Hi Marta, we need a small fixed-wing drone for our own inspection crews. It should take off and land vertically on three rotors, then fly on its wing. The crews check drains and fences from farm tracks, so there is never a runway. We'll build about 100 a year, fly them ourselves and pay for every repair.

It carries a camera and its video transmitter, 30 g together at most. I want it to cruise at about 15 m/s and stay up 12 minutes, take-off and landing included. It has to run on the packs we already own: four cells, 14.8 V, 1,500 mAh, 72 x 35 x 35 mm, 165 g, XT60 plug. It rides fully assembled on a van shelf that is 900 mm wide, 800 deep and 250 high, and the crews want it under 1 kg ready to fly. Expect touchdowns at 1 m/s with some sideways drift, and the odd 5 g pull-out. We only fly in dry weather, from -10 °C up, but a parked van gets to 60 °C.

Changing the pack must need no tools. Whatever a bad landing breaks, our technician should be able to replace with hand tools and without soldering. I'm aiming for €1,200 an aircraft, with any tooling spread over the first year's hundred. How it's made and who makes it is up to you.

---

## What the brief means in newtons and watts

I budget 750 g. Printed shells could take that to some 860 g, an estimate still to be weighed, so the load cases use 860 g.

- **Hover:** 0.86 x 9.81 / 3 = 2.8 N a rotor. For gusts I want twice that.
- **5 g pull-out:** 0.86 x 9.81 x 5 / 2 = 21 N on each wing, and 8 N from the battery.
- **Touchdown:** I take 64 N on one skid, 7.6 times the weight, leaning 27° sideways. At 1 m/s that presumes 0.86 x 1² / 64 = 13 mm of give, which a drop test has to show.
- **Energy:** 14.8 V x 1.5 Ah = 22.2 Wh, of which 80 % is usable: 17.8 Wh. Hover takes about 0.033 N m at 8,900 rpm, or 31 W a rotor and 92 W in all. That empties the pack in 11.6 minutes before any losses, so the wing must carry most of the flight.

## Three rotors that must also push

| Option | What it adds | Result |
|---|---|---|
| Front pair tilts forward | Two servos of 13 g, with brackets | Opposite tilt also gives yaw in hover. Chosen |
| Three fixed rotors and a cruise motor | Motor and blades 27 g, controller 5 g | Still needs a tilting rotor for yaw |
| Rear rotor tilts | One servo | Its 90 mm blades would cut the tail boom, unless it stood over 90 mm above it |

The front rotors stand at x 156 mm from the nose and y ±179, the rear one at x 468. Equal thrusts balance at (2 x 156 + 468) / 3 = 260 mm. The wing's leading edge lies at x 213, which puts that point just under a third of the mean chord behind it.

Yaw needs some aft tilt, and there the blades come down toward the wing. A stop ends the travel at 15°. There a tip stands near z 109 and the wing's top at z 100, which leaves about 8 mm after the blade's thickness.

## A wing for 15 m/s on a 900 mm shelf

The span is 780 mm and the area 0.111 m². At 15 m/s the lift coefficient is 8.44 N / (138 Pa x 0.111 m²) = 0.55, and 0.64 at the 1 kg limit. Both are well short of stall, at about 1.1 for a wing of this size. The tailplane has 0.0285 m² at an arm of 0.33 m, a tail volume of about 0.58.

I choose one carbon tube, 8 mm outside and 7 inside, right through the pod. Two stub spars would put the bending into the pod's thin shell. In the pull-out the tube sees 21 N x 122 mm / 20.8 mm³ = 123 MPa, low for carbon. A touchdown on a wing skid asks far more: (57 N x 111 mm + 28.8 N x 90 mm) / 20.8 mm³ = 429 MPa. That must be set against the chosen tube's bending strength, and the wall thickened if it falls short. A second tube of 6 mm holds the incidence. Nylon shrinks about 1.6 mm more than the 470 mm spar between 20 and -10 °C, so each end has 1.5 mm of room.

## The tilt joint and the other axes

The rotor's axis crosses the tilt axis, so thrust puts no torque on the servo. Its horn drives one cheek of the motor cradle. The other cheek turns on a steel pin in a 3 x 6 x 2.5 ball bearing, so the servo's shaft isn't left to carry the motor alone. One lug on the bracket stops the cradle both ways.

| Axis | Needs | Has |
|---|---|---|
| Tilt | 30 g x 33 mm = 0.01 N m, plus air load in transition, still to be worked out | 0.1 N m rated, 0.3 at stall |
| Rotor | 0.033 N m in hover | 0.045 rated, 0.07 peak; 6.2 N thrust |
| Aileron, elevator | about 0.01 N m at 15 m/s | 0.04 rated, 0.12 at stall |

Full thrust is 18.6 N, 2.2 times the weight at 860 g. Each blade hinges on its own shoulder screw, so it can fold when it strikes something and is replaced singly.

## Skids and a tail boom for drifting touchdowns

Three like skids are oval tubes, 16 x 11 mm with a 0.9 wall at the top. The sideways 28.8 N acts 64 mm below the socket: 1,843 N mm / 91 mm³ = 20 MPa. The upright 57 N adds less than 2, against about 45 for printed nylon at 20 °C. One cross screw holds each skid, so a snapped one can be changed in the field. It sits 8 mm up the 18 mm socket, where the bending has fallen to 20 x 10 / 18 = 11 MPa; the edge of its hole can triple that to 33. Straight from a 60 °C van nylon bears less, so the skid needs a sum for that heat too.

The tail boom is aluminium tube, 12.7 x 0.9, in 7075-T6, which yields at about 460 MPa. If the tail skid took the same 64 N, the boom would see 64 x 178 / 92 = 124 MPa at the pod's end. The 6 mm hole for the rear motor's wires decides both wall and alloy. What is left of the tube there sees 64 x 107.5 x 6.75 / 364 = 128 MPa, and the hole's edge can triple that to 383. A 0.6 wall would see 522 at the edge, and the commoner 6061-T6 yields at about 240.

Against a 0.6 wall in 6061 this boom adds 7 g, 184 mm behind the balance point, and the tail skid's screw 0.5 g at 305 mm. The battery therefore sits 7 mm further forward, which offsets all but (7 x 184 + 0.5 x 305 - 165 x 7) / 860 = 0.3 mm. It can go only 1 mm further, so a tail that comes out heavier needs ballast in the nose. Carbon would save 10 g, but cross-drilled carbon tube splits more easily.

## Twenty-five shells without a mould

There are 25 different printed shapes. Moulds at, say, €3,000 each would come to €75,000, or €750 an aircraft in the first year. That would leave €450 of the €1,200 for everything else. Sintered nylon needs no tools and no supports inside a hollow wing. In return, every cavity needs a way out for the powder, so ribs have windows and the fin and tailplane have straight lanes from root to tip.

| Pieces | Material | Process |
|---|---|---|
| Pod sections, canopy, hatch, wings, tips, tail, control surfaces, servo covers, front booms | PA12 | Sintered and painted; skins 0.8 to 1 mm |
| Tilt brackets, cradles, rear motor saddle and cap, skids | PA12 | Sintered and dyed; bearing seats reamed |
| Tray, rear frame, battery stops | 2 mm plywood | Laser-cut |
| Control horns | 1.5 mm ABS | Laser-cut |
| Pivot pins | Stainless steel 303 | Turned, slot milled |
| Tail boom | Aluminium 7075-T6 | Sawn, drilled, anodised |
| Power board, flight controller | FR4 | Four-layer boards |

Motors, blades, six servos, speed controllers, radios, camera, ball links, carbon tubes and screws are bought.

## Wires that part where the aircraft parts

The battery feeds a power board with a 40 A fuse and a cut-off switch, then three speed controllers. The servos have their own 6 V supply. One plug in each wing root carries the motor's three phases and both servo leads, and mates as the wing slides on. Each front motor's wires make a slack loop under its boom, so they can follow the tilt. The rear motor's wires and elevator leads run inside the tail boom. Motor wires part at bullets and servo leads at couplings.

The satellite receiver with its compass sits in the right wing root, some 135 mm from the nearest magnets. The right motor's wires pass about 40 mm from it, so the compass has to be tested at full power.

## Build order and field repairs

1. Fit boards, controllers and radio to the tray, and solder on the bench.
2. Build the tail on its rods, and each wing with its aileron, boom, servos and motor.
3. Bond the tail boom into the pod, clamp on the rear motor, and bond on the tail.
4. Slide in the tray, screw on the nose, and join the plugs through the hatch.
5. Pass the spars through, slide on the wings and drive two M2.5 screws in each.
6. Strap in the battery, set the balance, close the covers and fit the blades.

In the field a wing comes off with two screws, and a skid with one. With the nose off, the leads parted under the hatch and two screws out, the tray slides forward with everything on it.

## Check against the brief

| Target | Verdict |
|---|---|
| Shelf 900 x 800 x 250 mm | Met: 780 x 683 x 205 |
| Under 1 kg | To be tested; 750 g budgeted, perhaps 860; the thicker boom and the skids' screws add 9 g, and the other new joints and a second 6 V supply come on top |
| 30 g payload | To be tested; with the full 30 g in the nose and the battery fully aft, balance is still some 2.5 mm forward. That puts (468 - 257.5) / 624 = 33.7 % of the weight on each front rotor instead of 33.3. In cruise the tilted motors draw the balance 2 x 30 g x 33 mm / 860 g = 2.3 mm further forward, which asks 8.44 N x 4.8 mm / 330 mm = 0.12 N of the tail |
| 15 m/s, 12 minutes | To be tested; the draw may average 17.8 Wh / 0.2 h = 89 W, less with a pack at -10 °C, and the power in cruise must first be worked out |
| Existing pack | Met; it slides 1 mm forward and 18.5 aft for trim |
| 5 g pull-out, 1 m/s touchdown | To be tested; on paper the spar holds in the pull-out, and the tail boom and a cool skid at touchdown, but the spar at touchdown, a hot skid and the printed sockets are still unproven |
| Dry weather, -10 to 60 °C | To be tested; spars have room to move, vents are open; the packs' maker must be asked whether they may lie in a 60 °C van |
| Pack change without tools | Met: magnetic canopy, strap and plug |
| Repairs with hand tools, no soldering | Missed in part: wings, skids, motors, servos, brackets and blades unscrew, but front booms, wing tips, the ailerons' rods, tail boom, tail, camera, both receivers and the wing plugs and sockets are bonded, and the speed controllers are soldered to the power board |
| €1,200 | Not costed; parts, printing and assembly have to be quoted before release. Served by mould-free shells, a tray cut from sheet, one skid for three places and one cradle for both sides |

These weak spots all stay open:

- Bonding saves weight and screws, but a snapped front boom must be cut out, or the wing changed. On all the parts that miss the repair target, screws or clamps must replace the glue, and plugs the solder; these joints have to be worked out, and add weight.
- The tilt servos have no brake and hold only under power. If their one 6 V supply fails in flight, the front rotors can swing and the ailerons and elevators go dead too, so I have to add a second supply.
- In cruise the blade tips reach down to 4 mm above the level of the skids' feet, so the aircraft can't land safely with its rotors forward. The tilt servos don't report their angle, so if the tilt jams there, the pilot must glide in and stop the motors with the transmitter's cut switch before touchdown; from what height has to be tested.
- In flight nothing cuts off a flat battery. The flight controller has to warn and land. Left plugged in, a drained pack can catch fire on its next charge, so a switch on the power board cuts it off below 4 x 3 = 12 V. It acts only when the motors have been disarmed for five minutes, because the servos must still steer a glide with stopped motors; from 120 m, even at a sink of only 1 m/s, that takes two. The switch opens only on the flight controller's order, so a lost signal leaves it closed. It has to be tested.

The joints that must replace the remaining glue and solder aren't in the model that follows. Next I work them out and draw them, and test the cut-off and the landing with stopped motors; release waits for all three, and for every other sum, change and test named above.

design.py (build123d, millimetres) builds the pieces and their assembly, and ends with product, the parts list, where each made piece names the folder of its shop programs. Its other words: bodies: what moves as one, the first standing still; joins: how the copies of a body hold; joints: a tree, each at 0 in the pose drawn; loops: pins that close a linkage; cables: drawn only; order: each copy with the way it comes from, and how far; show: about six seconds of the product at work; yearly: how many are made in a year; spec: the ratings, loads, sizes and flows of such a product; drives: what moves each axis; tools: tool points with their payload; balances: it walks, flies, swims or balances. Part 1 of 3:

FILE: design.py
"""Tilt-rotor tricopter VTOL aeroplane, standing in the hover state. x runs aft from the nose, y to the right wing, z up."""

import functools
import math
from bisect import bisect

from build123d import *


SIDES = (1, -1)  # right, left
SKIN = 0.8  # wall of wings and tail
EDGE = 0.9  # thickness of trailing edges
FIT = 0.3  # play of a printed socket on what it takes
GAP = 0.5  # between printed faces that move
LEAD_IN = 0.3  # chamfer at the mouth of a socket

# Pod: x, half width, belly, top, height of the widest line
POD = [(0.2, 2, 61.4, 64.6, 63), (4, 8.5, 55.5, 69.5, 63), (10, 13.5, 50.5, 73.5, 63), (20, 19.5, 45, 78.5, 63), (40, 27.5, 38.5, 86.5, 63.5),
       (60, 32.8, 34, 92.3, 64), (80, 36.5, 31.3, 96.5, 64.5), (100, 39, 29.5, 99.5, 65), (120, 40.5, 28.5, 101.7, 65.5), (145, 41.3, 28, 103.3, 66),
       (170, 41.5, 28, 104, 66), (200, 41.5, 28.5, 104, 66.5), (230, 39.5, 31, 104, 68), (260, 34.5, 37, 104, 71), (290, 27.5, 46, 104, 76),
       (320, 20.3, 58, 103.3, 82.5), (350, 15, 70, 101.5, 87.5), (370, 11.5, 77.5, 99.7, 89.5), (387, 7.3, 82.7, 97.3, 90)]
POD_END = POD[-1][0]
POD_FULLNESS = [(0, 2, 2), (60, 2.1, 2.4), (170, 2.35, 2.6), (290, 2.35, 2.5), (POD_END, 2, 2)]  # x, power of the section above and below
POD_WALL = 0.85
POD_ROOM = (4, 376)  # the hollow begins and ends here

# Wing: NACA 2412 without dihedral
WING_Z = 88.5
WING_LE, WING_TE, WING_TAPER = 213, 380.8, 0.12  # the trailing edge comes forward by WING_TAPER a mm of span
WING_THICK, WING_CAMBER = 0.12, 0.02
ROOT_Y, TIP_Y = 70, 355  # seams of the panel
ROOT_FILLET = [(4, 178), (21, 187.5), (38, 198.5), (54, 208.3), (ROOT_Y, WING_LE)]  # y, leading edge
WING_TIP = [(TIP_Y, WING_LE, 15, 0), (360, 214, 14.6, 0.1), (365, 216.7, 13.8, 0.4), (370, 221.3, 12.6, 0.9), (375, 228.3, 10.9, 1.7), (380, 239, 8.6, 2.7),
            (384, 251.5, 6.2, 3.7), (387, 265, 4, 4.6), (389, 279, 2.3, 5.3), (390, 292, 1.2, 5.7)]  # y, leading edge, thickness, rise

# Rotors
TILT_X, ROTOR_Y, TILT_Z = 156, 179, WING_Z + 6  # height
REAR_X = 468
BOOM_Z, BOOM_D = 90, 12.7

# Front boom and its fairing: x, width, underside and top from the wing's chord, corner radius
BOOM_TOP, FAIRING_LOW = 10.9, -11
FRONT_BOOM = [(169.5, 15, -3, BOOM_TOP, 2.5), (211, 19.4, FAIRING_LOW, BOOM_TOP, 3.6)]
FAIRING = [FRONT_BOOM[1], (215, 21.2, FAIRING_LOW, BOOM_TOP, 4.3), (221, 22.4, FAIRING_LOW, BOOM_TOP, 5), (234, 22.4, FAIRING_LOW, BOOM_TOP, 5),
           (243, 21.4, -9.6, BOOM_TOP, 5), (251, 18, -7, 10, 5), (256, 13, -4.5, 8, 4)]

# Tail
TAIL_LE, TAIL_SWEEP, TAIL_TE, TAIL_TAPER = 541.7, 0.29, 661.3, 0.058
TAIL_ROOT, TAIL_END = 10.7, 171.5
TAIL_THICK = (6.6, 5)  # root and tip
TAIL_TIP = [(172.8, 593, 650.5, 4.3), (173.7, 596, 640, 3), (174.3, 604, 625, 1.3)]  # y, leading edge, trailing edge, thickness
SLEEVE = [(511, 7.2), (516, 8.5), (527, 10.1), (655, 10.1), (661.5, 8), (665, 0)]  # x, radius
FIN_ROOT_Z = 101.5
FIN = [(FIN_ROOT_Z, 551, 660.5, 7.4), (107, 561, 661.5, 7.3), (116, 569, 663.3, 7), (201, 617, 682.3, 4.2), (203.8, 621, 682.5, 3.2), (205, 628, 681, 1.4)]  # z, edges, thickness

# Control surfaces: x and y of each end of the hinge
AILERON = ((321.3, 192), (317.8, 333))
ELEVATOR = ((626.4, 27.5), (619.3, 160.5))


def between(a, b, share):
    return a + (b - a) * share


def smooth(rows, at):
    """The row at a station, on curves that pass through the given rows and never overshoot them."""
    steps = [b[0] - a[0] for a, b in zip(rows, rows[1:])]
    rates = [[(v - u) / h for u, v in zip(a, b)] for a, b, h in zip(rows, rows[1:], steps)]
    slopes = [rates[0], *([2 * p * q / (p + q) if p * q > 0 else 0 for p, q in zip(a, b)] for a, b in zip(rates, rates[1:])), rates[-1]]
    k = min(max(bisect([r[0] for r in rows], at) - 1, 0), len(steps) - 1)
    t, h = (at - rows[k][0]) / steps[k], steps[k]
    return [(1 + 2 * t) * (1 - t) ** 2 * a + t * (1 - t) ** 2 * h * p + t * t * (3 - 2 * t) * b + t * t * (t - 1) * h * q
            for a, b, p, q in zip(rows[k], rows[k + 1], slopes[k], slopes[k + 1])][1:]


def pod_row(x, wall=0.0):
    """Half width, belly, top and widest line of the pod at x, a wall's depth under the skin."""
    rows = [(math.sqrt(r[0]), *r[1:]) for r in POD]
    here, ahead = smooth(rows, math.sqrt(x)), smooth(rows, math.sqrt(x - 0.1))
    return [v + way * wall * math.hypot(1, (v - u) / 0.1) for v, u, way in zip(here, ahead, (-1, 1, -1, 0))]


def pod_point(x, turn, wall=0.0):
    """The point of the pod's section at x, turn degrees round from the right side over the top."""
    half, belly, top, mid = pod_row(x, wall)
    c, s = math.cos(math.radians(turn)), math.sin(math.radians(turn))
    high, power = (top - mid, smooth(POD_FULLNESS, x)[0]) if s > 0 else (mid - belly, smooth(POD_FULLNESS, x)[1])
    reach = (abs(c) ** power + abs(s) ** power) ** (-1 / power)
    return Vector(x, half * c * reach, mid + high * s * reach)


def pod_section(x, wall):
    halves = [[pod_point(x, start + 15 * k, wall) for k in range(13)] for start in (-90, 90)]
    pace = pod_row(x, wall)[0] * math.radians(15)
    return Wire([Edge.make_spline(points, [Vector(0, way * pace, 0), Vector(0, -way * pace, 0)], parameters=list(range(13)), scale=False)
                 for points, way in zip(halves, SIDES)])


@functools.cache
def pod(wall=0.0):
    first, last = (POD[0][0], POD_END) if wall < POD_WALL else POD_ROOM
    if wall:
        first, last = first + 2 * wall, last - wall
    shares = [k / 39 for k in range(40)]  # the sections crowd toward both ends
    return Solid.make_loft([pod_section(between(first, last, 0.75 * (1 - math.cos(math.pi * u)) / 2 + 0.22 * u**2 + 0.03 * u), wall) for u in shares])


def foil_heights(share, thick):
    """Camber and half thickness of the wing section at a share of its chord."""
    camber = thick * WING_CAMBER / WING_THICK * (1 - ((share - 0.4) / (0.4 if share < 0.4 else 0.6)) ** 2)
    half = 5 * thick * (0.2969 * math.sqrt(share) - 0.126 * share - 0.3516 * share**2 + 0.2843 * share**3 - 0.1036 * share**4)
    return camber, half + EDGE / 2 * share


def foil(y, nose, tail, thick, wall=0.0, rise=0.0):
    """The wing section at y; with a wall, the room inside it."""
    end = 1.0
    while wall and foil_heights(end, thick)[1] < wall + 0.6:
        end -= 0.002

    points = []
    for step in range(-13, 14):
        share = end * (1 - math.cos(step * math.pi / 26))
        camber, half = foil_heights(share, thick)
        x = between(nose, tail, share)
        if wall:
            x += 1.5 * wall * max(1 - share / 0.3, 0) ** 2
            half -= 1.02 * wall * (math.tanh(half / (1.3 * wall)) if share < 0.3 else 1)
        points.append(Vector(x, y, WING_Z + rise + camber + math.copysign(half, step)))
    return Wire([Edge.make_spline(points, parameters=list(range(27))), Edge.make_line(points[-1], points[0])])


def wing_te(y):
    return WING_TE - WING_TAPER * abs(y)


def wing_foil(y, wall=0.0, nose=WING_LE):
    return foil(y, nose, wing_te(y), WING_THICK * (wing_te(y) - WING_LE), wall)


def wing_heights(x, y):
    """Height of the wing's middle at a place, and its half thickness there."""
    chord = wing_te(y) - WING_LE
    camber, half = foil_heights((x - WING_LE) / chord, WING_THICK * chord)
    return WING_Z + camber, half


@functools.cache
def wing_stub(side, wall=0.0):
    """The wing from within the pod to the panel's root, with its leading edge fillet."""
    return Solid.make_loft([wing_foil(side * min(y, ROOT_Y - 1.25 * wall), wall, nose) for y, nose in ROOT_FILLET])


@functools.cache
def hull(wall=0.0):
    """Pod and wing stubs as one body, a wall's depth under the skin."""
    return pod(wall).fuse(*(wing_stub(s, max(wall - (POD_WALL - SKIN), 0)) for s in SIDES)).solid()


@functools.cache
def wing(wall=0.0):
    return Solid.make_loft([wing_foil(y, wall) for y in (ROOT_Y + 1.25 * wall, TIP_Y - 1.25 * wall)], ruled=True)


def wing_tip(wall=0.0):
    rows = [(TIP_Y + 1.1 * wall, *WING_TIP[0][1:]), *WING_TIP[1:7]] if wall else WING_TIP
    return Solid.make_loft([foil(y, nose + wall * (y - TIP_Y) / 8, wing_te(y), thick, wall * (1 + (y - TIP_Y) / 120), rise) for y, nose, thick, rise in rows])


def boom_body(rows, wall=0.0, y=0.0):
    with BuildPart() as body:
        for x, wide, low, high, corner in rows:
            with BuildSketch(Plane.YZ.offset(x)), Locations((y, WING_Z + (low + high) / 2)):
                RectangleRounded(wide - 2 * wall, high - low - 2 * wall, corner - wall)
        loft(ruled=True)
    return body.part


def plate_section(plane, nose, knee, tail, thick, wall=0.0):
    """A tail section: an elliptic nose, flat sides as far as the knee, and a wedge to the trailing edge."""
    half, blend = thick / 2 - wall, nose + min(2.2 * thick, (knee - nose) * 0.8)
    front, edge = nose + 2.6 * wall, 0.5 if wall else EDGE / 2
    back = between(knee, tail, (half - edge) / (thick / 2 - EDGE / 2))
    arc = [(blend - (blend - front) * math.sin(k * math.pi / 8), half * math.cos(k * math.pi / 8), 0) for k in range(9)]
    corners = [(blend, -half, 0), (knee, -half, 0), (back, -edge, 0), (back, edge, 0), (knee, half, 0), (blend, half, 0)]
    pace = (blend - front) * math.pi / 8
    round_nose = Edge.make_spline([Vector(p) for p in arc], [Vector(-pace, 0, 0), Vector(pace, 0, 0)], parameters=list(range(9)), scale=False)
    return plane * Wire([round_nose, *(Edge.make_line(a, b) for a, b in zip(corners, corners[1:]))])


def span_plane(y, z=0.0):
    """A rib's plane: sketch x runs aft, sketch y up from z, and the normal points to the left."""
    return Plane((0, y, z), x_dir=(1, 0, 0), z_dir=(0, -1, 0))


def tail_row(y):
    """Leading edge, hinge line, trailing edge and thickness of the tailplane at y."""
    (x0, y0), (x1, y1) = ELEVATOR
    return TAIL_LE + TAIL_SWEEP * y, between(x0, x1, (y - y0) / (y1 - y0)), TAIL_TE - TAIL_TAPER * y, between(*TAIL_THICK, y / TAIL_END)


def tailplane(wall=0.0):
    rows = [(y, *tail_row(y)) for y in (TAIL_ROOT + 1.25 * wall, TAIL_END - wall / 2)]
    rows += [] if wall else [(y, nose, min(tail_row(y)[1], (nose + tail) / 2), tail, thick) for y, nose, tail, thick in TAIL_TIP]
    return Solid.make_loft([plate_section(span_plane(y, BOOM_Z), *row, wall) for y, *row in rows], ruled=True)


def fin_section(z, nose, tail, thick, wall=0.0):
    return plate_section(Plane.XY.offset(z), nose, between(nose, tail, 0.5), tail, thick, wall)


def fin(wall=0.0):
    rows = [[between(a, b, 0.2) for a, b in zip(*FIN[:2])], *FIN[1:4]] if wall else FIN
    return Solid.make_loft([fin_section(*row, wall) for row in rows], ruled=True)


# ---------------------------------------------------------------- covers and the inside of the pod
SEAM = 0.3  # round the covers
LIP = (POD_WALL + FIT, 2.0)  # a lip lies between these depths under the skin
EMBED = POD_WALL / 2  # ribs and bosses end this far under the skin
LAP_X, LAP = 110, 8  # nose section on centre section
LAP_ROOT, LAP_DEPTH = 3, 2.6  # the lap carries the nose and the battery: it runs on so far, and lies so deep under the skin
NOSE_SCREWS = (-25, -90, -155)  # degrees round the lap; the nose comes off, so that the tray can slide out
INSERT_D, INSERT_LONG, INSERT_BOSS = 3, 3, 6  # heat-set insert M2
CANOPY_SILL = [(5, 115), (5, 78), (16.5, 68), (112, 72), (170, 99), (170, 115)]  # x, z
CANOPY_CORNERS = [1, 12, 80, 6]
HATCH_X, HATCH_HALF = 286.8, (64.3, 25)
HATCH_SCREW = (292.5, 21)
HATCH_SEAT_Z, HATCH_HEAD_Z = 97, 98.4
FRONT_VENT, REAR_VENT = (41, 71), (309, 278.5)  # narrow end, mouth
VENT_WIDTH, VENT_DEPTH = (4.5, 17), 5.5
MAGNET_D, MAGNET_H = 6, 3
MAGNETS = [(27, 71), (163, 96)]  # x, and the height at which each pair meets
MAGNET_BOSS, MAGNET_CUP = MAGNET_D + 2.2, (2.5, 3.5)  # a cone round each magnet leads the canopy's boss home: its reach and height
CAMERA_Z, CAMERA_X = 57.5, 17  # lens axis and front of the body
CAMERA, LENS = (8, 14), (8, 11.5)  # length and side of the body; diameter and length of the lens
PLY = 2
TRAY_Z, TRAY_X, TRAY_HALF = 47, (34, 280), 25.5  # underside, ends, half width
TRAY_TOP = TRAY_Z + PLY
TRAY_TONGUE, TRAY_REST_X = 10, 38  # half width of the tongue at each end; the front one lies on a rest in the nose
TRAY_SCREW, TRAY_EAR = (128, 23.5), 4.5
FRAME_X, FRAME_TOP = TRAY_X[1] - PLY, 78
POD_RIBS, POD_RIB_DEEP, POD_RIB_TOP = (TRAY_SCREW[0], 166, 204), 4, 74  # stiffen the belly where a hand holds it
GUIDE_THICK, GUIDE_GRIP, GUIDE_LIP = 1.2, 2.3, 3.5  # on the rear two, slotted gussets hold the tray's edges
GPS = (18, 7)
GPS_AT = (284, ROOT_Y - 1 - GPS[0] / 2, 88)
BATTERY_X, BATTERY = 89, (72, 35, 35)  # puts the centre of gravity at x 260; each 5 mm that it is moved trim 1 mm
BATTERY_BAY, BATTERY_STOP, STOP_TAB = (52, 143.5), (24, 11), 12  # between two stops, so wide and high
TAPE_X, TAPE = 97, (50, 20, 0.8)  # hook and loop under the battery
BATTERY_Z = TRAY_TOP + TAPE[2]
STRAP, STRAP_THICK, STRAP_SLOTS = 16, 1, (78, 117)
VTX_AT, VTX, VTX_FINS = (82, 0, 37.5), (20, 4.5), (6, 0.6, 7)  # ears' seat; side and depth of the body; number, thickness and height of the fins under the belly
VTX_EAR, VTX_SCREW_Y = 1, 13
RECEIVER_X, RECEIVER = 249, (18, 11, 4)  # under the tray
ESC_X, ESC_PITCH, ESC = 207, 16, (27, 13, 5.5)
BOARD_THICK, BOARD_CORNER, BOARD_HOLES, BOARD_HOLE, BOARD_LIFT = 1.2, 2, 30.5, 3.2, 6
STANDOFF_STUD, STANDOFF_DEPTH = 6, 4.5  # M3 x 6 + 6
POWER_X, POWER_BOARD = 169, (46, 44)
CONTROLLER_X, CONTROLLER = 248, (54, 38)
BOARD_Z = TRAY_TOP + BOARD_LIFT
BOARD_TOP = BOARD_Z + BOARD_THICK
XT60_AT, XT60, XT60_PLUG = (-18, 0), (8.2, 15.6, 16), 8  # on the power board; the plug stands so much higher
XT60_PITCH, XT60_HOLE, ESC_HOLE = 7.2, 4.5, 1.6

# ---------------------------------------------------------------- inside the wing
SPAR_Z = WING_Z + 2.8
SPARS = {"main": (262, 8, 7, 235), "rear": (304, 6, 5, 167)}  # x, outside, bore, reach to each side
SPAR_SEAT, SPAR_ROOM, SPAR_FLOOR = 7, 1.5, 1  # a spar's end lies so deep in a blind collar; room behind a spar or rod, for the nylon to shrink in the cold; the collar's floor
FUNNEL = (3, 4)  # leads a spar into each collar that it meets blind: reach and length
RIB, WING_RIBS = 0.85, (119, 167.5, 190.4, 235.8, 295)
ROOT_SCREWS, ROOT_SCREW_Y = (228, 319.5), 64
TONGUE = (9, 12, 5)  # along the chord, long, high
ROOT_HEAD = 2.9  # depth of the screw heads' seats
PLUG_X, PLUG = 244.5, (18, 9, 8)  # wing plug: along the chord, long, high
TIP_PEGS, PEG = (235, 290), (4, 4.5)
PEG_SLOT, PEG_COLLAR = 1.2, (0.95, 3)  # the rear peg's hole is so much longer along the chord; wall and length of the collar round each hole
ROOT_WINDOWS = [(283, 25, 12), (339, 24, 4.5)]  # x, long, high: they lighten the root ribs and let the powder out
TIP_WINDOW_AT, TIP_WINDOW = (sum(TIP_PEGS) / 2, WING_Z + 2.4), (42, 8.5)
SPIGOT, SPIGOT_RISE = (14, 13.4, 20), 2.7  # front boom in its fairing: wide, high, long
BOOM_WALL = 1
SKID_X = (223, 565)  # wing skids and tail skid
SKID_TOP, SKID_FOOT, SKID_WALL, SKID_SEAT = (16, 11), (9, 6.2), 0.9, 18  # an oval tube, and the depth of its socket
SKID_Z, SKID_COLLAR = 65, (0.85, 1.4)  # the socket's mouth, and its wall there and at the root
SKID_SCREW, SKID_BOSS = (73, 7.5), 5.5  # height of the cross screw, and its head's seat from the skid's middle; the boss round it
HINGE_ROD, HINGE_BORE, KNUCKLE_BORE = 1.5, 1.8, 1.55  # the rod is glued in the inboard bore and slides in the outboard one; a surface runs on its two end knuckles, which are drilled
HINGE_SEAT, KNUCKLE = 8, 4  # a hinge rod reaches so far inboard of its surface; length of a knuckle
AILERON_ROD = 168  # it ends short of the wing tip, so the nylon can shrink and grow on it
THROW = 35

# ---------------------------------------------------------------- servos and links
# length, width, case above and below the ears' seat, output from the near end, ears' length and thickness, hole pitch, hole, collar, its height, spline, its height
TILT_SERVO = dict(long=23, wide=12, up=6, down=12, axis=6, ears=32.5, ear=2, pitch=28, hole=2.3, collar=11.6, rise=3, spline=4.8, stub=3)
SMALL_SERVO = dict(long=19, wide=8.5, up=5, down=11, axis=4.3, ears=27, ear=1, pitch=23.4, hole=1.8, collar=7, rise=2.5, spline=3.9, stub=2.5)
SPLINE_TEETH = 20
COUPLING = (10, 5, 3.6)  # plug and socket in each servo's lead
ARM_FACES, ARM_OUTER, ARM_INNER = (9.6, 11), 14.5, 12  # small servo's arm: its faces above the ears' seat, and its holes for aileron and elevator
HORN_THICK, HORN_TAB = 1.5, 4.4
AILERON_HORN = (221, 1.9)  # y, and where its tab begins behind the hinge
ELEVATOR_HORN = (30.5, 4.7)
PUSHROD, LINK_ROD, LINK_HOLE = 40, 26, 1.7  # between the balls; the threaded rod; the hole for a ball's screw
COVER_X, COVER_SPAN, COVER_SCREWS = (-52, -18.5), (-28.5, 9), (-25.3, 5.8)  # from the hinge, and along it from the horn
TAIL_SERVO = (586.6, 17.2, BOOM_Z - 7.75)  # output axis and ears' seat
BALL_D, BALL_LONG, LINK_REACH, LINK_SEAT = 4, 5, 11, 6  # ball link: the shank ends at LINK_REACH, and is tapped down to LINK_SEAT
PILOT = {1.7: 1.3, 2.2: 1.7}  # holes for thread-forming screws

# ---------------------------------------------------------------- tilt joint, from its pivot: x aft, y outboard, z up
CRADLE_Z, CRADLE_THICK, CRADLE_D = 20, 3, 24
INNER_CHEEK, OUTER_CHEEK, CHEEK_HALF = (-15.6, -12.6), (9.3, 13), 4.5
RAIL = (-19, -16.2)
FRAME_WINDOW_END, FRAME_END = 17.5, 32
FRAME_Z = (-7, 2)
BRACKET_SPIGOT = (11, 10, 16.5)
BRACKET_SCREW = (23.5, -11, -1.3)
TILT_HORN_HUB, TILT_HORN_ARM, TILT_HORN_HOLES, TILT_HORN_BACK = 7.4, (5.5, 18), (9.8, 15.3), 11.2
BEARING, BEARING_FLANGE = (3, 6, 2.5), (7.2, 0.6)  # MF63ZZ
BEARING_SEAT, REAMING = BEARING[1] - 0.05, 0.02  # reamed to 0.03 tight; the print would leave more stock than this
PIN_D, PIN_LONG, PIN_CHAMFER = BEARING[0] - 0.02, 3.3, 0.25  # the shank floats in the bearing
PIN_THREAD, PIN_RELIEF, PIN_SLOT = (2, 0.4, 2.9), (1.5, 0.8), (0.9, 0.8)  # M2, pitch and length; diameter and width; width and depth
STOP_Z, STOP_BACK = (2.4, 6.4), 9.4  # the lug that ends the tilt both ways
REST = 1.5  # length of the land on which the cradle's plate comes to rest at the aft stop
TILT_RANGE, OVERTRAVEL = (-12, 90), 3
LEAD_LANE = -10.4  # the motor lead leaves the cradle here

# ---------------------------------------------------------------- rotors
MOTOR_D, MOTOR_H, STATOR_D, STACK, TEETH = 26.5, 15, 22, (4.5, 10.5), 12
MOTOR_HOLES, MOTOR_BASE = 16, 3.5  # four M3, 16 x 16 through the centre
MOTOR_SCREW_HOLE = 3.4  # ISO 273 medium for M3
BLADE_PIVOT, BLADE_ROOT = 7.8, (8.6, 2.2)
BLADE_SHOULDER, BLADE_PLAY, BLADE_THREAD = 3.5, (0.05, 0.1), (2.5, 0.45, 2.9)  # a blade swings on a shoulder screw: play across and along; M2.5, pitch and length
BLADE_PITCH, BLADE_FOLD = 96, 90  # 3.8 in; a blade folds so far each way
BLADE = [(2, -3.3, 3, 2), (8, -7.2, 5.2, 2), (13, -9, 6.9, 1.8), (21, -11.3, 8.2, 1.6), (32, -12.8, 8.7, 1.4), (42, -13, 8.2, 1.3), (52, -12.3, 7.4, 1.1),
         (62, -10.8, 6.2, 1), (72, -7.7, 5.4, 0.8), (78, -5.7, 4.7, 0.7), (82.2, -3.9, 4.2, 0.6)]  # from its pivot, trailing edge, leading edge, thickness
FRONT_BELL, FRONT_BLADE = 74, 45.2
REAR_BELL, REAR_BLADES = 137, (130.4, 136.7)
PHASE_WIRE, BULLET = 1.8, (3.3, 16)  # 0.5 mm2 silicone wire; a mated 2 mm bullet plug and socket in their sleeves

# ---------------------------------------------------------------- tail boom and tail
BOOM_X, BOOM_TUBE_WALL = (334, 555), 0.9
POD_PIN_X, SLEEVE_PIN_X, SOCKET_D = 340, 532, 15  # the boom is bonded into both sockets; a cross pin in each clocks it and backs the glue up
BOOM_PIN, BOOM_PIN_HOLE = (2, 18), 2.1
SADDLE_TOP, SADDLE_SCREW_Y, SADDLE_SPLIT, CAP_EAR = 12.5, 9.3, 0.3, 3.3
BOOM_LEAD_HOLE, BOOM_PEG = (REAR_X - 10.5, 6), 2.5
ROD_D, ROD_BORE = 3, 2
TAIL_RODS = [(566, 46), (611, 130)]  # x, reach to each side
TAIL_RIBS = (46.5, 88, 130.5)
FIN_RODS, FIN_ROD_Z = (592, 624), (84, 139)
FIN_RIBS = (FIN_ROD_Z[1] + 0.5,)
TAIL_LEAD_X = 574
TAIL_LANE, FIN_LANE = (585, 606), (598, 618)  # straight ways through root and ribs, along which the powder is rodded and blown out
TAIL_OUTLET, FIN_OUTLET, OUTLET = (605, 166), (633, 195), (10, 4.5)  # slots at the tips: in the underside at x, y, and in the left side at x, z

# ---------------------------------------------------------------- sockets on the boards
# long, wide, high, and the plug's height above it
JST = {"PH6": (13.9, 4.5, 6, 2), "PH4": (9.9, 4.5, 6, 2), "SH6": (8, 2.9, 4.3, 2), "SH5": (7, 2.9, 4.3, 2), "SH4": (6, 2.9, 4.3, 2)}
# kind, its board's x, then x and y from the board's middle, and its turn; sockets of one kind have ground and supply on the same pins
SOCKETS = {"supply": ("PH6", POWER_X, -4.5, -4.3, 0), "power": ("PH6", CONTROLLER_X, -23, 0, 90),
           "right wing": ("PH4", CONTROLLER_X, 5.2, 15.2, 0), "left wing": ("PH4", CONTROLLER_X, 5.2, -15.2, 0), "tail": ("PH4", CONTROLLER_X, 23, -11.5, 90),
           "satellite": ("SH6", CONTROLLER_X, 23, 11.5, 90),
           "speed": ("SH5", CONTROLLER_X, -7.3, 15.2, 0), "radio": ("SH4", CONTROLLER_X, -7.1, -15.2, 0), "video": ("SH4", CONTROLLER_X, -23, -13, 90)}
ESC_PADS = [(20.7, k * ESC_PITCH + pole * 2.8) for k in (1, -1, 0) for pole in SIDES]  # plus and minus of the right, left and rear speed controller


def block(x, y, z):
    """A box between the limits given for each axis."""
    return Solid.make_box(abs(x[1] - x[0]), abs(y[1] - y[0]), abs(z[1] - z[0]), Plane((min(x), min(y), min(z))))


def round_bar(d, start, end):
    way = Vector(end) - Vector(start)
    return Solid.make_cylinder(d / 2, way.length, Plane(start, z_dir=way))


def lead_in(d, mouth, inward):
    """The cone that chamfers a bore's mouth."""
    return Solid.make_cone(d / 2 + LEAD_IN + 0.1, d / 2 - 0.1, LEAD_IN + 0.2, Plane(Vector(mouth) - Vector(inward) * 0.1, z_dir=inward))


def funnel(d, throat, outward, size=FUNNEL):
    """A hollow cone that widens outward from the throat of a bore."""
    (reach, long), plane = size, Plane(throat, z_dir=outward)
    outline = [(d / 2, 0), (d / 2 + 1, 0), (d / 2 + reach + 1, long), (d / 2 + reach, long)]
    return plane * Solid.revolve(Face(Wire.make_polygon([(r, 0, z) for r, z in outline])), 360, Axis.Z)


def oval_bar(size, grow, x, y, z):
    """An upright oval between two heights, grown all round."""
    return Solid.extrude(Face(Wire.make_ellipse(size[0] / 2 + grow, size[1] / 2 + grow, Plane((x, y, z[0])))), (0, 0, z[1] - z[0]))


def skid_collar(x, y, top):
    """The outside of a skid's socket, which thickens from its mouth upward."""
    return Solid.make_loft([Wire.make_ellipse(*((size + FIT) / 2 + wall for size in SKID_TOP), Plane((x, y, z))) for wall, z in zip(SKID_COLLAR, (SKID_Z, top))], ruled=True)


def skid_bar(d, x, y, reach):
    """A bar along a skid's cross screw, from the skid's middle outward."""
    return round_bar(d, (x, y, SKID_SCREW[0]), (x, y + reach, SKID_SCREW[0]))


def about(middle, size):
    return middle - size / 2, middle + size / 2


def finished(builder):
    """The piece as one solid."""
    return builder.part.solids().sort_by(SortBy.VOLUME)[-1].fix()


def mirrored(part):
    with BuildPart() as left:
        add(part.mirror(Plane.XZ), clean=False)
    return left.part


def servo_ears(servo):
    middle = servo["axis"] - servo["long"] / 2
    return middle - servo["pitch"] / 2, middle + servo["pitch"] / 2


WIDE, TALL = (-100, 100), (0, 250)
UP, DOWN, AFT, FORE, OUT, IN = (0, 0, 1), (0, 0, -1), (1, 0, 0), (-1, 0, 0), (0, 1, 0), (0, -1, 0)


# ================================================================ pod
@functools.cache
def canopy_zone(grow):
    """All that lies above the canopy's sill, grown outward."""
    with BuildPart() as zone:
        with BuildSketch(Plane.XZ):
            with BuildLine():
                FilletPolyline(*CANOPY_SILL, radius=CANOPY_CORNERS)
                Line(CANOPY_SILL[-1], CANOPY_SILL[0])
            make_face()
            if grow:
                offset(amount=grow, kind=Kind.INTERSECTION)
        extrude(amount=50, both=True)
    return zone.part


def hatch_zone(grow):
    with BuildPart() as zone:
        with BuildSketch(Plane.XY.offset(WING_Z + 2)), Locations((HATCH_X, 0)):
            Ellipse(HATCH_HALF[0] + grow, HATCH_HALF[1] + grow)
        extrude(amount=20)
    return zone.part


def vent_zone(vent, grow=0.0, mouth=False):
    """The room above a flush vent's ramp, grown outward; or the mouth that leads on under the skin."""
    (tip, end), (narrow, wide) = vent, VENT_WIDTH
    way = math.copysign(1, end - tip)
    floor = [(tip, pod_row(tip)[2] - 0.4 - grow), (end, pod_row(end)[2] - VENT_DEPTH - grow)]
    if mouth:
        return block((end - way, end + 3 * way), about(0, wide - 1), (floor[1][1] + 0.3, floor[1][1] + VENT_DEPTH - 2.2))
    first, last = tip - way * grow, end + way * grow
    side = [(between(first, last, share), between(narrow, wide, swell) / 2 + grow) for share, swell in ((0, 0), (0.3, 0.33), (0.7, 0.83), (1, 1))]
    with BuildPart() as zone:
        with BuildSketch(Plane.XY.offset(70)):
            with BuildLine():
                for hand in SIDES:
                    Spline([(x, hand * y) for x, y in side])
                for x, y in (side[0], side[-1]):
                    Line((x, y), (x, -y))
            make_face()
        extrude(amount=45)
        split(bisect_by=Plane((tip, 0, floor[0][1]), z_dir=(-(floor[1][1] - floor[0][1]) / (end - tip), 0, 1)))
    return zone.part


def inside(shape, *features):
    """Ribs and bosses, trimmed to end within the wall of that body."""
    return list((Part() + features & shape).solids())


def nose_screw(turn):
    """The plane that touches the skin at a screw of the lap; its z points outward."""
    x = LAP_X - LAP / 2
    across, lengthwise = pod_point(x, turn + 1) - pod_point(x, turn - 1), pod_point(x + 1, turn) - pod_point(x - 1, turn)
    return Plane(pod_point(x, turn), x_dir=lengthwise, z_dir=across.cross(lengthwise))


def magnet_cup(x, z):
    """The seat of a lower magnet, with the cone that centres the canopy's boss on it."""
    return [round_bar(MAGNET_BOSS + FIT + 2, (x, 0, z - 1), (x, 0, z)), round_bar(MAGNET_BOSS, (x, 0, z - 4), (x, 0, z - 0.5)), funnel(MAGNET_BOSS + FIT, (x, 0, z), UP, MAGNET_CUP)]


def make_nose_section():
    (front_x, front_z), lap = MAGNETS[0], LAP_X - LAP - FIT
    shelf_z, (vtx_x, _, vtx_z) = CAMERA_Z + CAMERA[1] / 2 + 1.2, VTX_AT
    lip_zone = canopy_zone(2) & block((0, lap), WIDE, TALL)
    with BuildPart() as nose:
        add(pod() & block((-1, LAP_X), WIDE, TALL), clean=False)
        add(pod(POD_WALL) - lip_zone, mode=Mode.SUBTRACT, clean=False)
        add(pod(LIP[1]), mode=Mode.SUBTRACT, clean=False)
        # the canopy's opening, with a lip inside its edge
        add(canopy_zone(0) - (pod(LIP[0]) & block((0, lap - 0.5), WIDE, TALL)), mode=Mode.SUBTRACT, clean=False)
        add(canopy_zone(-2.5), mode=Mode.SUBTRACT, clean=False)
        # bulkhead for the camera, shelf for the magnet, a rest that hooks over the tray's tongue, and posts for the video transmitter
        rest = block(about(TRAY_REST_X, GUIDE_THICK), WIDE, (0, TRAY_TOP + 2.5))
        rest -= [block(about(TRAY_REST_X, 4), about(0, 2 * TRAY_TONGUE + FIT), (TRAY_Z, TRAY_TOP + FIT)), block(about(TRAY_REST_X, 4), about(0, CAMERA[1] + 1), (TRAY_TOP, 99))]
        posts = [round_bar(4.4, (vtx_x, s * VTX_SCREW_Y, 0), (vtx_x, s * VTX_SCREW_Y, vtx_z)) for s in SIDES]
        add(inside(pod(EMBED), block((CAMERA_X - 1.2, CAMERA_X), WIDE, (0, shelf_z)), rest, *posts), clean=False)
        add(block((CAMERA_X - 1.2, front_x), about(0, 7), (shelf_z - 0.6, shelf_z + 1.4)), clean=False)
        add(magnet_cup(front_x, front_z), clean=False)
        # the magnet's pocket, windows for the lens and the transmitter's fins, and screw holes
        add([round_bar(MAGNET_D + FIT, (front_x, 0, front_z - MAGNET_H), (front_x, 0, front_z + 1)),
             round_bar(LENS[0] + 0.6, (-1, 0, CAMERA_Z), (CAMERA_X + 1, 0, CAMERA_Z)),
             block(about(vtx_x, VTX[0] + 2 * GAP), about(0, VTX[0] + 2 * GAP), (0, vtx_z + 1)),
             *(round_bar(PILOT[1.7], (vtx_x, s * VTX_SCREW_Y, vtx_z - 4.2), (vtx_x, s * VTX_SCREW_Y, vtx_z + 1)) for s in SIDES),
             *(nose_screw(turn) * round_bar(2.3, (0, 0, -2), (0, 0, 1)) for turn in NOSE_SCREWS)], mode=Mode.SUBTRACT, clean=False)
    return finished(nose)


def make_canopy():
    with BuildPart() as canopy:
        add(pod() & canopy_zone(-SEAM), clean=False)
        add(pod(POD_WALL) - vent_zone(FRONT_VENT, POD_WALL), mode=Mode.SUBTRACT, clean=False)
        add(vent_zone(FRONT_VENT), mode=Mode.SUBTRACT, clean=False)
        add(vent_zone(FRONT_VENT, mouth=True), mode=Mode.SUBTRACT, clean=False)
        for x, z in MAGNETS:
            boss = round_bar(MAGNET_BOSS, (x, 0, z), (x, 0, 110))
            add(inside(pod(EMBED), boss.chamfer(LEAD_IN, None, boss.edges().group_by(Axis.Z)[0])), clean=False)
            add(round_bar(MAGNET_D + FIT, (x, 0, z - 1), (x, 0, z + MAGNET_H)), mode=Mode.SUBTRACT, clean=False)
    return finished(canopy)


def tongue_z(x):
    return wing_heights(x, ROOT_SCREW_Y)[0] - 0.6


def root_head_z(x):
    return round(sum(wing_heights(x, ROOT_SCREW_Y)) - ROOT_HEAD, 1)


def root_window(x, long, high, side):
    """A slot through the ribs on both sides of a wing's seam."""
    with BuildPart() as window:
        with BuildSketch(span_plane(side * ROOT_Y)), Locations((x, wing_heights(x, ROOT_Y)[0])):
            SlotOverall(long, high)
        extrude(amount=2, both=True)
    return window.part


def make_centre_section():
    lap_zone = block((0, LAP_X + LAP_ROOT), WIDE, TALL)
    (rear_x, rear_z), (tray_x, tray_y), (gps_x, gps_y, gps_z) = MAGNETS[1], TRAY_SCREW, GPS_AT
    pin_low, pin_high = about(BOOM_Z, BOOM_PIN[1])
    with BuildPart() as centre:
        add(hull() & block((LAP_X - LAP, POD_END + 1), WIDE, TALL), clean=False)
        add(hull(POD_WALL) - (canopy_zone(2) + lap_zone) - hatch_zone(1.5), mode=Mode.SUBTRACT, clean=False)
        add(pod(LIP[1]) - lap_zone, mode=Mode.SUBTRACT, clean=False)
        add(pod(LAP_DEPTH), mode=Mode.SUBTRACT, clean=False)
        add(hull(LIP[1]) & hatch_zone(2.5), mode=Mode.SUBTRACT, clean=False)
        # steps for the nose section and the canopy, and for the hatch
        add((canopy_zone(0) + block((0, LAP_X), WIDE, TALL)) - pod(LIP[0]), mode=Mode.SUBTRACT, clean=False)
        add(canopy_zone(-2.5), mode=Mode.SUBTRACT, clean=False)
        add(hatch_zone(SEAM) - hull(LIP[0]), mode=Mode.SUBTRACT, clean=False)
        add(hatch_zone(-2.5), mode=Mode.SUBTRACT, clean=False)
        # the frame's seat, ribs, guides and bosses for the tray, and the tail boom's socket on its bulkhead
        seats = [block((TRAY_X[1], TRAY_X[1] + 1), WIDE, (0, FRAME_TOP)) - Solid.extrude(Plane.YZ.offset(FRAME_X) * frame_face(TRAY_X[1], LIP[1] + 3.3, 110), (6, 0, 0))]
        seats += [block(about(x, RIB), WIDE, (0, POD_RIB_TOP)) - Solid.extrude(Plane.YZ.offset(x - 2) * frame_face(x, POD_RIB_DEEP, 110), (4, 0, 0)) for x in POD_RIBS]
        seats += [block(about(x, GUIDE_THICK), (s * (TRAY_HALF - GUIDE_GRIP), s * 50), (0, TRAY_TOP + GUIDE_LIP))
                  - block(about(x, 4), about(0, 2 * TRAY_HALF + FIT), (TRAY_Z, TRAY_TOP + FIT)) for x in POD_RIBS[1:] for s in SIDES]
        seats += [support for s in SIDES for support in (block(about(tray_x, GUIDE_THICK), (s * (tray_y - 2), s * 50), (0, TRAY_Z - 0.5)),
                                                         round_bar(INSERT_BOSS, (tray_x, s * tray_y, TRAY_Z - 5), (tray_x, s * tray_y, TRAY_Z)))]
        seats += [block(about(BOOM_X[0] - 1, 1), WIDE, (0, BOOM_Z - 3)), round_bar(5, (POD_PIN_X, 0, pin_low - 1), (POD_PIN_X, 0, pin_high))]
        socket = round_bar(SOCKET_D, (BOOM_X[0] - 1.5, 0, BOOM_Z), (POD_END - 8, 0, BOOM_Z))
        add(inside(pod(EMBED), *seats, socket), clean=False)
        # bosses in the lap, on which the nose is screwed down
        add(inside(pod(POD_WALL), *(nose_screw(turn) * round_bar(INSERT_BOSS, (0, 0, -POD_WALL - INSERT_LONG - 1), (0, 0, 1)) for turn in NOSE_SCREWS)), clean=False)
        # bracket for the magnet
        add(inside(pod(EMBED), block((rear_x + 9, rear_x + 10.5), about(0, 8), (rear_z - 4, 110))), clean=False)
        add([block((rear_x, rear_x + 10), about(0, 7), (rear_z - 3.6, rear_z - 2)), *magnet_cup(rear_x, rear_z)], clean=False)
        # a shelf that squares the satellite receiver, which goes in from the wing root; its plug passes the gap in the back
        add(block(about(gps_x, GPS[0] + 2), (gps_y - GPS[0] / 2 - 1, ROOT_Y - 0.6), (gps_z - 0.9, gps_z + 2.5)), clean=False)
        holes = [round_bar(MAGNET_D + FIT, (rear_x, 0, rear_z - MAGNET_H), (rear_x, 0, rear_z + 1)),
                 block(about(gps_x, GPS[0] + FIT), (gps_y - (GPS[0] + FIT) / 2, ROOT_Y + 1), (gps_z, gps_z + GPS[1] + FIT)),
                 block(about(gps_x, 10), (gps_y - GPS[0], gps_y), (gps_z, gps_z + 4)),
                 *(nose_screw(turn) * round_bar(INSERT_D, (0, 0, -6), (0, 0, 1)) for turn in NOSE_SCREWS),
                 *(round_bar(INSERT_D, (tray_x, s * tray_y, TRAY_Z - INSERT_LONG - 1), (tray_x, s * tray_y, TRAY_Z + 1)) for s in SIDES),
                 round_bar(BOOM_D + FIT, (BOOM_X[0], 0, BOOM_Z), (POD_END + 1, 0, BOOM_Z)),
                 round_bar(BOOM_D - 2 * BOOM_TUBE_WALL, (BOOM_X[0] - 2, 0, BOOM_Z), (BOOM_X[0] + 1, 0, BOOM_Z)),
                 round_bar(BOOM_PIN_HOLE, (POD_PIN_X, 0, pin_low), (POD_PIN_X, 0, pin_high + 0.5))]
        for s in SIDES:
            # the wing root: sockets for the tongues and the plug, and collars with funnels for the spars
            root = lambda deep: (s * (ROOT_Y - deep), s * (ROOT_Y - 0.6))
            mouth = lambda deep: (s * (ROOT_Y - deep), s * (ROOT_Y + 1))
            add(inside(wing_stub(s, SKIN / 2), *(round_bar(7, (x, s * ROOT_SCREW_Y, tongue_z(x)), (x, s * ROOT_SCREW_Y, 110)) for x in ROOT_SCREWS)), clean=False)
            add([block(about(x, TONGUE[0] + 2), root(TONGUE[1] + 1.3), about(tongue_z(x), TONGUE[2] + 2)) for x in ROOT_SCREWS], clean=False)
            add([block(about(PLUG_X, PLUG[0] + 2), root(5), about(SPAR_Z, PLUG[2] + 2)),
                 *(round_bar(d + FIT + 2, (x, root(4)[0], SPAR_Z), (x, root(4)[1], SPAR_Z)) for x, d, _, _ in SPARS.values()),
                 *(funnel(d + FIT, (x, root(4)[0], SPAR_Z), (0, -s, 0)) for x, d, _, _ in SPARS.values())], clean=False)
            holes.append(block(about(PLUG_X, PLUG[0] + FIT), mouth(12), about(SPAR_Z, PLUG[2] + FIT)))
            for x in ROOT_SCREWS:
                holes += [block(about(x, TONGUE[0] + FIT), mouth(TONGUE[1] + 0.4), about(tongue_z(x), TONGUE[2] + FIT)),
                          round_bar(2.8, (x, s * ROOT_SCREW_Y, tongue_z(x)), (x, s * ROOT_SCREW_Y, 110)),
                          round_bar(4.9, (x, s * ROOT_SCREW_Y, root_head_z(x)), (x, s * ROOT_SCREW_Y, 110))]
            # lugs for the hatch's screws
            x, y = HATCH_SCREW[0], s * HATCH_SCREW[1]
            add(inside(wing_stub(s, SKIN / 2), block(about(x, 6), (s * (HATCH_HALF[1] + 0.6), s * (HATCH_HALF[1] + 2.6)), (HATCH_SEAT_Z - 3, 110))), clean=False)
            add(block(about(x, 6.4), (y - s * 3.2, s * (HATCH_HALF[1] + 2)), (HATCH_SEAT_Z - 4, HATCH_SEAT_Z)), clean=False)
            holes += [round_bar(7, (x, y, HATCH_SEAT_Z), (x, y, 110)), round_bar(3, (x, y, HATCH_SEAT_Z - 5), (x, y, HATCH_SEAT_Z + 1))]
        holes += [round_bar(d + FIT, (x, -ROOT_Y - 1, SPAR_Z), (x, ROOT_Y + 1, SPAR_Z)) for x, d, _, _ in SPARS.values()]
        holes += [root_window(*ROOT_WINDOWS[0], -1), *(root_window(*ROOT_WINDOWS[1], s) for s in SIDES)]
        add(holes, mode=Mode.SUBTRACT, clean=False)
        add([lead_in(BOOM_D + FIT, (POD_END, 0, BOOM_Z), FORE), *(lead_in(d + FIT, (x, s * ROOT_Y, SPAR_Z), (0, -s, 0)) for x, d, _, _ in SPARS.values() for s in SIDES)],
            mode=Mode.SUBTRACT, clean=False)
    return finished(centre)


def make_hatch():
    with BuildPart() as hatch:
        add(hull() & hatch_zone(0), clean=False)
        add(hull(POD_WALL) - vent_zone(REAR_VENT, POD_WALL), mode=Mode.SUBTRACT, clean=False)
        add(vent_zone(REAR_VENT), mode=Mode.SUBTRACT, clean=False)
        add(vent_zone(REAR_VENT, mouth=True), mode=Mode.SUBTRACT, clean=False)
        for s in SIDES:
            x, y = HATCH_SCREW[0], s * HATCH_SCREW[1]
            add(inside(hull(EMBED), round_bar(6.4, (x, y, HATCH_SEAT_Z), (x, y, 110))), clean=False)
            add([round_bar(2.3, (x, y, HATCH_SEAT_Z - 1), (x, y, 110)), round_bar(4.1, (x, y, HATCH_HEAD_Z), (x, y, 110))], mode=Mode.SUBTRACT, clean=False)
    return finished(hatch)


def frame_face(x, depth, top):
    """The pod's section at x, in arcs, a depth under the skin and cut off at top; sketch x is y, sketch y is z."""
    points = [pod_point(x, -90 + 15 * k, depth) for k in range(25)]
    flat = [Vector(p.Y, p.Z, 0) for p in points]
    whole = Face(Wire([Edge.make_three_point_arc(*flat[k:k + 3]) for k in range(0, 24, 2)]))
    return (whole & Face.make_rect(200, 2 * top)).faces()[0]


def make_rear_frame():
    """. The pod's wall centres it on its seat."""
    with BuildPart() as frame:
        with BuildSketch():
            add(frame_face(TRAY_X[1], POD_WALL + FIT, FRAME_TOP))
            with Locations((0, TRAY_Z + PLY / 2)):  # slot for the tray's tongue
                Rectangle(2 * TRAY_TONGUE + FIT, PLY + FIT, mode=Mode.SUBTRACT)
            with Locations((0, TRAY_TOP + 7)):  # way for the cooling air and the tail's cables
                RectangleRounded(36, 50, 10, align=(Align.CENTER, Align.MIN), mode=Mode.SUBTRACT)
        extrude(amount=PLY)
    return frame.part


def board_screws(x):
    return [(x + u * BOARD_HOLES / 2, v * BOARD_HOLES / 2) for u in SIDES for v in SIDES]


STOPS_X = (BATTERY_BAY[0] - PLY / 2, BATTERY_BAY[1] + PLY / 2)
RADIO_SLOT = (RECEIVER_X, -12)


def make_tray():
    """. With the nose off and its two screws out, it slides forward out of the pod with all that it carries."""
    (front, back), (screw_x, screw_y) = TRAY_X, TRAY_SCREW
    side = [(front, TRAY_TONGUE - 1), (front + 2, TRAY_TONGUE), (TRAY_REST_X + 3, TRAY_TONGUE), (BATTERY_BAY[0] - 3, 14), (STRAP_SLOTS[0] - 3, TRAY_HALF),
            (screw_x - 10, TRAY_HALF), (screw_x - 4, screw_y + TRAY_EAR), (screw_x + 4, screw_y + TRAY_EAR), (screw_x + 10, TRAY_HALF),
            (ESC_X + ESC[0] / 2, TRAY_HALF), (CONTROLLER_X, 21), (FRAME_X - 10, 19.5), (FRAME_X, 15), (FRAME_X, TRAY_TONGUE), (back - 1, TRAY_TONGUE), (back, TRAY_TONGUE - 0.6)]
    windows = [(62.5, 15, 22), (screw_x + 3.5, 17, 34), (POWER_X, 40, 22), (CONTROLLER_X - 17, 15, 21), (CONTROLLER_X + 19.5, 15, 20)]  # x, long, wide
    with BuildPart() as tray:
        with BuildSketch():
            Polygon(*[(x, -y) for x, y in side], *side[::-1], align=None)
            with Locations((sum(STRAP_SLOTS) / 2, 0)), GridLocations(0, BATTERY[1] + STRAP_THICK, 1, 2):
                SlotOverall(STRAP_SLOTS[1] - STRAP_SLOTS[0], 2.5, mode=Mode.SUBTRACT)  # the strap slides with the battery
            with Locations(*[(x, 0) for x in STOPS_X]):
                Rectangle(PLY + 0.2, STOP_TAB + 0.2, mode=Mode.SUBTRACT)
            with Locations(*board_screws(POWER_X), *board_screws(CONTROLLER_X)):
                Circle(BOARD_HOLE / 2, mode=Mode.SUBTRACT)
            with Locations(*[(screw_x, s * screw_y) for s in SIDES]):
                Circle(1.15, mode=Mode.SUBTRACT)
            for x, long, wide in windows:
                with Locations((x, 0)):
                    RectangleRounded(long, wide, 5, mode=Mode.SUBTRACT)
            with Locations(*[(x, s * y) for x, y in (RADIO_SLOT, (POWER_X, 17)) for s in SIDES]):  # one of these passes the radio's lead
                SlotOverall(19, 6, mode=Mode.SUBTRACT)
            with Locations((ESC_X, 0)), GridLocations(0, ESC_PITCH, 1, 2):  # air between the speed controllers
                SlotOverall(ESC[0], 7, mode=Mode.SUBTRACT)
        extrude(amount=PLY)
    return tray.part


def make_battery_stop():
    """. Its shoulder stands on the tray at y = 0, and its tab goes through."""
    with BuildPart() as stop:
        with BuildSketch() as outline:
            Rectangle(*BATTERY_STOP, align=(Align.CENTER, Align.MIN))
            fillet(outline.vertices().group_by(Axis.Y)[-1], 4)
            Rectangle(STOP_TAB, PLY, align=(Align.CENTER, Align.MAX))
        extrude(amount=PLY)
    return stop.part


def circuit_board(size):
    with BuildPart() as board:
        with BuildSketch():
            RectangleRounded(*size, BOARD_CORNER)
            with GridLocations(BOARD_HOLES, BOARD_HOLES, 2, 2):
                Circle(BOARD_HOLE / 2, mode=Mode.SUBTRACT)
        extrude(amount=BOARD_THICK)
    return board.part


def make_flight_controller():
    return circuit_board(CONTROLLER)


def make_power_board():
    with BuildPart() as board:
        add(circuit_board(POWER_BOARD))
        with Locations(XT60_AT), GridLocations(0, XT60_PITCH, 1, 2):
            Hole(XT60_HOLE / 2)
        with Locations(*ESC_PADS):
            Hole(ESC_HOLE / 2)
    return board.part

# ================================================================ control surfaces
class Surface:
    """An aileron or elevator of the right side. In its plane, z runs outboard along the hinge, x aft and y down."""

    def __init__(self, ends, heights, radii, trailing_edge, edge_z, horn):
        start, end = (Vector(x, y, z) for (x, y), z in zip(ends, heights))
        way = (end - start).normalized()
        self.plane = Plane(start, x_dir=Vector(1, 0, 0) - way * way.X, z_dir=way)
        self.long, self.radii = (end - start).length, radii
        self.tails = [self.plane.to_local_coords(Vector(trailing_edge(y), y + (trailing_edge(y) - x) * self.plane.x_dir.Y, edge_z)) for x, y in ends]
        self.horn_at, self.tab = round((horn[0] - start.Y) / way.Y, 1), horn[1]

    def radius(self, along):
        return between(*self.radii, along / self.long)

    def section(self, along, wall=0.0):
        tail, radius = between(*self.tails, along / self.long), self.radius(along)
        chord = math.hypot(tail.X, tail.Y)
        lean = math.asin((radius - EDGE / 2) / chord)
        edge = 0.5 if wall else EDGE / 2
        radius -= wall
        chord = (radius - edge) / math.sin(lean)
        x, y = radius * math.sin(lean), radius * math.cos(lean)
        corners = [(x, y, 0), (chord, edge, 0), (chord, -edge, 0), (x, -y, 0)]
        outline = Wire([Edge.make_three_point_arc((x, -y, 0), (-radius, 0, 0), (x, y, 0)), *(Edge.make_line(a, b) for a, b in zip(corners, corners[1:]))])
        return Location((0, 0, along), (0, 0, math.degrees(math.atan2(tail.Y, tail.X)))) * outline

    def cove(self, grow=0.0):
        """What the surface takes out of its wing, grown by a wall."""
        sections = []
        for along in (-GAP - 2 * grow, self.long + GAP + 2 * grow):
            radius = self.radius(along) + GAP
            lip, radius = 0.62 * radius + grow, radius + grow
            high = math.sqrt(radius**2 - lip**2)
            corners = [(-lip, high, along), (-lip, 15, along), (60, 15, along), (60, -15, along), (-lip, -15, along), (-lip, -high, along)]
            sections.append(Wire([Edge.make_three_point_arc(corners[-1], (-radius, 0, along), corners[0]), *(Edge.make_line(a, b) for a, b in zip(corners, corners[1:]))]))
        return self.plane * Solid.make_loft(sections, ruled=True)

    def faces(self, x):
        """How far the underside and the top lie below the hinge at the horn, x behind it."""
        tail, radius = between(*self.tails, self.horn_at / self.long), self.radius(self.horn_at)
        middle, half = tail.Y * x / tail.X, between(radius * 1.01, EDGE / 2, x / tail.X)
        return middle + half, middle - half

    def point(self, x, y, along):
        return self.plane.from_local_coords((x, y, along))


aileron = Surface(AILERON, [wing_heights(*end)[0] for end in AILERON], [wing_heights(*end)[1] for end in AILERON], wing_te, WING_Z, AILERON_HORN)
elevator = Surface(ELEVATOR, [BOOM_Z] * 2, [tail_row(y)[3] / 2 for _, y in ELEVATOR], lambda y: tail_row(y)[2], BOOM_Z, ELEVATOR_HORN)
AILERON_ROD_END = (TIP_Y - 0.3 - AILERON[0][1]) / aileron.plane.z_dir.Y
ELEVATOR_ROD_END = (TAIL_TIP[1][0] - ELEVATOR[0][1]) / elevator.plane.z_dir.Y
ELEVATOR_LEVER = BOOM_Z - TAIL_SERVO[2] + ARM_FACES[0] - BALL_LONG / 2  # the balls lie level
SERVO_SEAT = aileron.horn_at - sum(ARM_FACES) / 2  # the aileron servo's ears, along the hinge
COVER_Y = SMALL_SERVO["wide"] / 2  # the cover's inner face, below the hinge


def control_surface(surface):
    """A hollow wedge with a round nose. Its rod runs in three knuckles; windows in the nose and the open ends let the powder out."""
    horn, long = surface.horn_at, surface.long
    knuckles = [(-2, KNUCKLE), about(long / 2, KNUCKLE), (long - KNUCKLE, long + 2)]
    with BuildPart() as flap:
        add(Solid.make_loft([surface.section(along) for along in (0, long)], ruled=True))
        room = Solid.make_loft([surface.section(along, SKIN) for along in (-1, long + 1)], ruled=True)
        room -= [block((-9, 2.4), (-9, 9), span) for span in knuckles]
        room -= [block((-9 if horn < 8 else surface.tab - 1, surface.tab + HORN_TAB + 1.2), (-9, 9), (horn - 2 if horn > 8 else -3, horn + 2))]
        add(room, mode=Mode.SUBTRACT)
        add([round_bar(KNUCKLE_BORE, (0, 0, -2), (0, 0, long + 2)), round_bar(HINGE_BORE, (0, 0, knuckles[1][0] - 1), (0, 0, knuckles[1][1] + 1))], mode=Mode.SUBTRACT)
        add([block((-9, 0), about(0, 4.1), (end + 3, end + 15)) for _, end in knuckles[:2]], mode=Mode.SUBTRACT)
        add(block((surface.tab - FIT / 2, surface.tab + HORN_TAB + FIT / 2), (-9, 9), about(horn, HORN_THICK + FIT)), mode=Mode.SUBTRACT)
    return finished(flap)


def make_aileron_right():
    return control_surface(aileron)


def make_aileron_left():
    return mirrored(make_aileron_right())


def make_elevator_right():
    return control_surface(elevator)


def make_elevator_left():
    return mirrored(make_elevator_right())


def control_horn(surface, lever):
    """Drawn from the hinge, x aft and y down: a tab through the surface, a shoulder under it, and an eye below the hinge."""
    front, back, eye = surface.tab, surface.tab + HORN_TAB, 2.4
    under = lambda x: (x, surface.faces(x)[0] + 0.05)
    with BuildPart() as horn:
        with BuildSketch():
            Polygon((front, surface.faces(front)[1]), (back, surface.faces(back)[1]), under(back), under(back + 5), (back + 5, under(back + 5)[1] + 1.5),
                    (eye * 0.8, lever + eye * 0.6), (-eye * 0.8, lever - eye * 0.6), (front, under(front)[1] + 1), align=None)
            with Locations((0, lever)):
                Circle(eye)
                Circle(LINK_HOLE / 2, mode=Mode.SUBTRACT)
        extrude(amount=HORN_THICK)
    return horn.part


def make_aileron_horn():
    return control_horn(aileron, ARM_OUTER)


def make_elevator_horn():
    return control_horn(elevator, ELEVATOR_LEVER)


# ================================================================ wing
def cover_zone(grow, ends=0.0):
    span = [aileron.horn_at + along + way * (grow + ends) for along, way in zip(COVER_SPAN, (-1, 1))]
    return (COVER_X[0] - grow, COVER_X[1] + grow), span


COVER_SCREW_AT = [(sum(COVER_X) / 2, aileron.horn_at + along) for along in COVER_SCREWS]
COVER_HEAD_Y = COVER_Y + 1.3


def wing_rib(y):
    """A rib with two or three lightening holes, which are also the ways for cables and powder, and collars with funnels for the spars that reach it."""
    with BuildPart() as rib:
        with BuildSketch(span_plane(y + RIB / 2)):
            with Locations((WING_LE + 80, WING_Z)):
                Rectangle(180, 40)
            for front, back in ((220, 254), (270, 297), (311, wing_te(y) - 27)):
                middle, half = wing_heights(front + 3 if front < 250 else back - 3, y)
                if back - front > 12 and y < AILERON[0][1] - 5 or front < 300:
                    with Locations(((front + back) / 2, middle + 0.3)):
                        SlotOverall(back - front, 2 * half - 4.2, mode=Mode.SUBTRACT)
        extrude(amount=RIB)
        for x, d, _, reach in SPARS.values():
            if y < reach + 1:
                throat, back = (x, min(y - 1, reach - SPAR_SEAT), SPAR_Z), y + 0.8 if y < reach else reach + SPAR_ROOM + SPAR_FLOOR
                add([round_bar(d + FIT + 2, throat, (x, back, SPAR_Z)), funnel(d + FIT, throat, IN)])
    return rib.part


def peg_holes(grow, deep, taper=0):
    """The holes for the tip's pegs, grown all round: a round one in front locates the tip, and a slot behind it sets its incidence."""
    front, rear = ((x, wing_heights(x, TIP_Y)[0]) for x in TIP_PEGS)
    d = PEG[0] + FIT + 2 * grow
    with BuildPart() as holes:
        with BuildSketch(span_plane(TIP_Y)):
            with Locations(front):
                Circle(d / 2)
            with Locations(rear):
                SlotCenterToCenter(PEG_SLOT, d)
        extrude(amount=deep, taper=taper)
    return holes.part.solids()
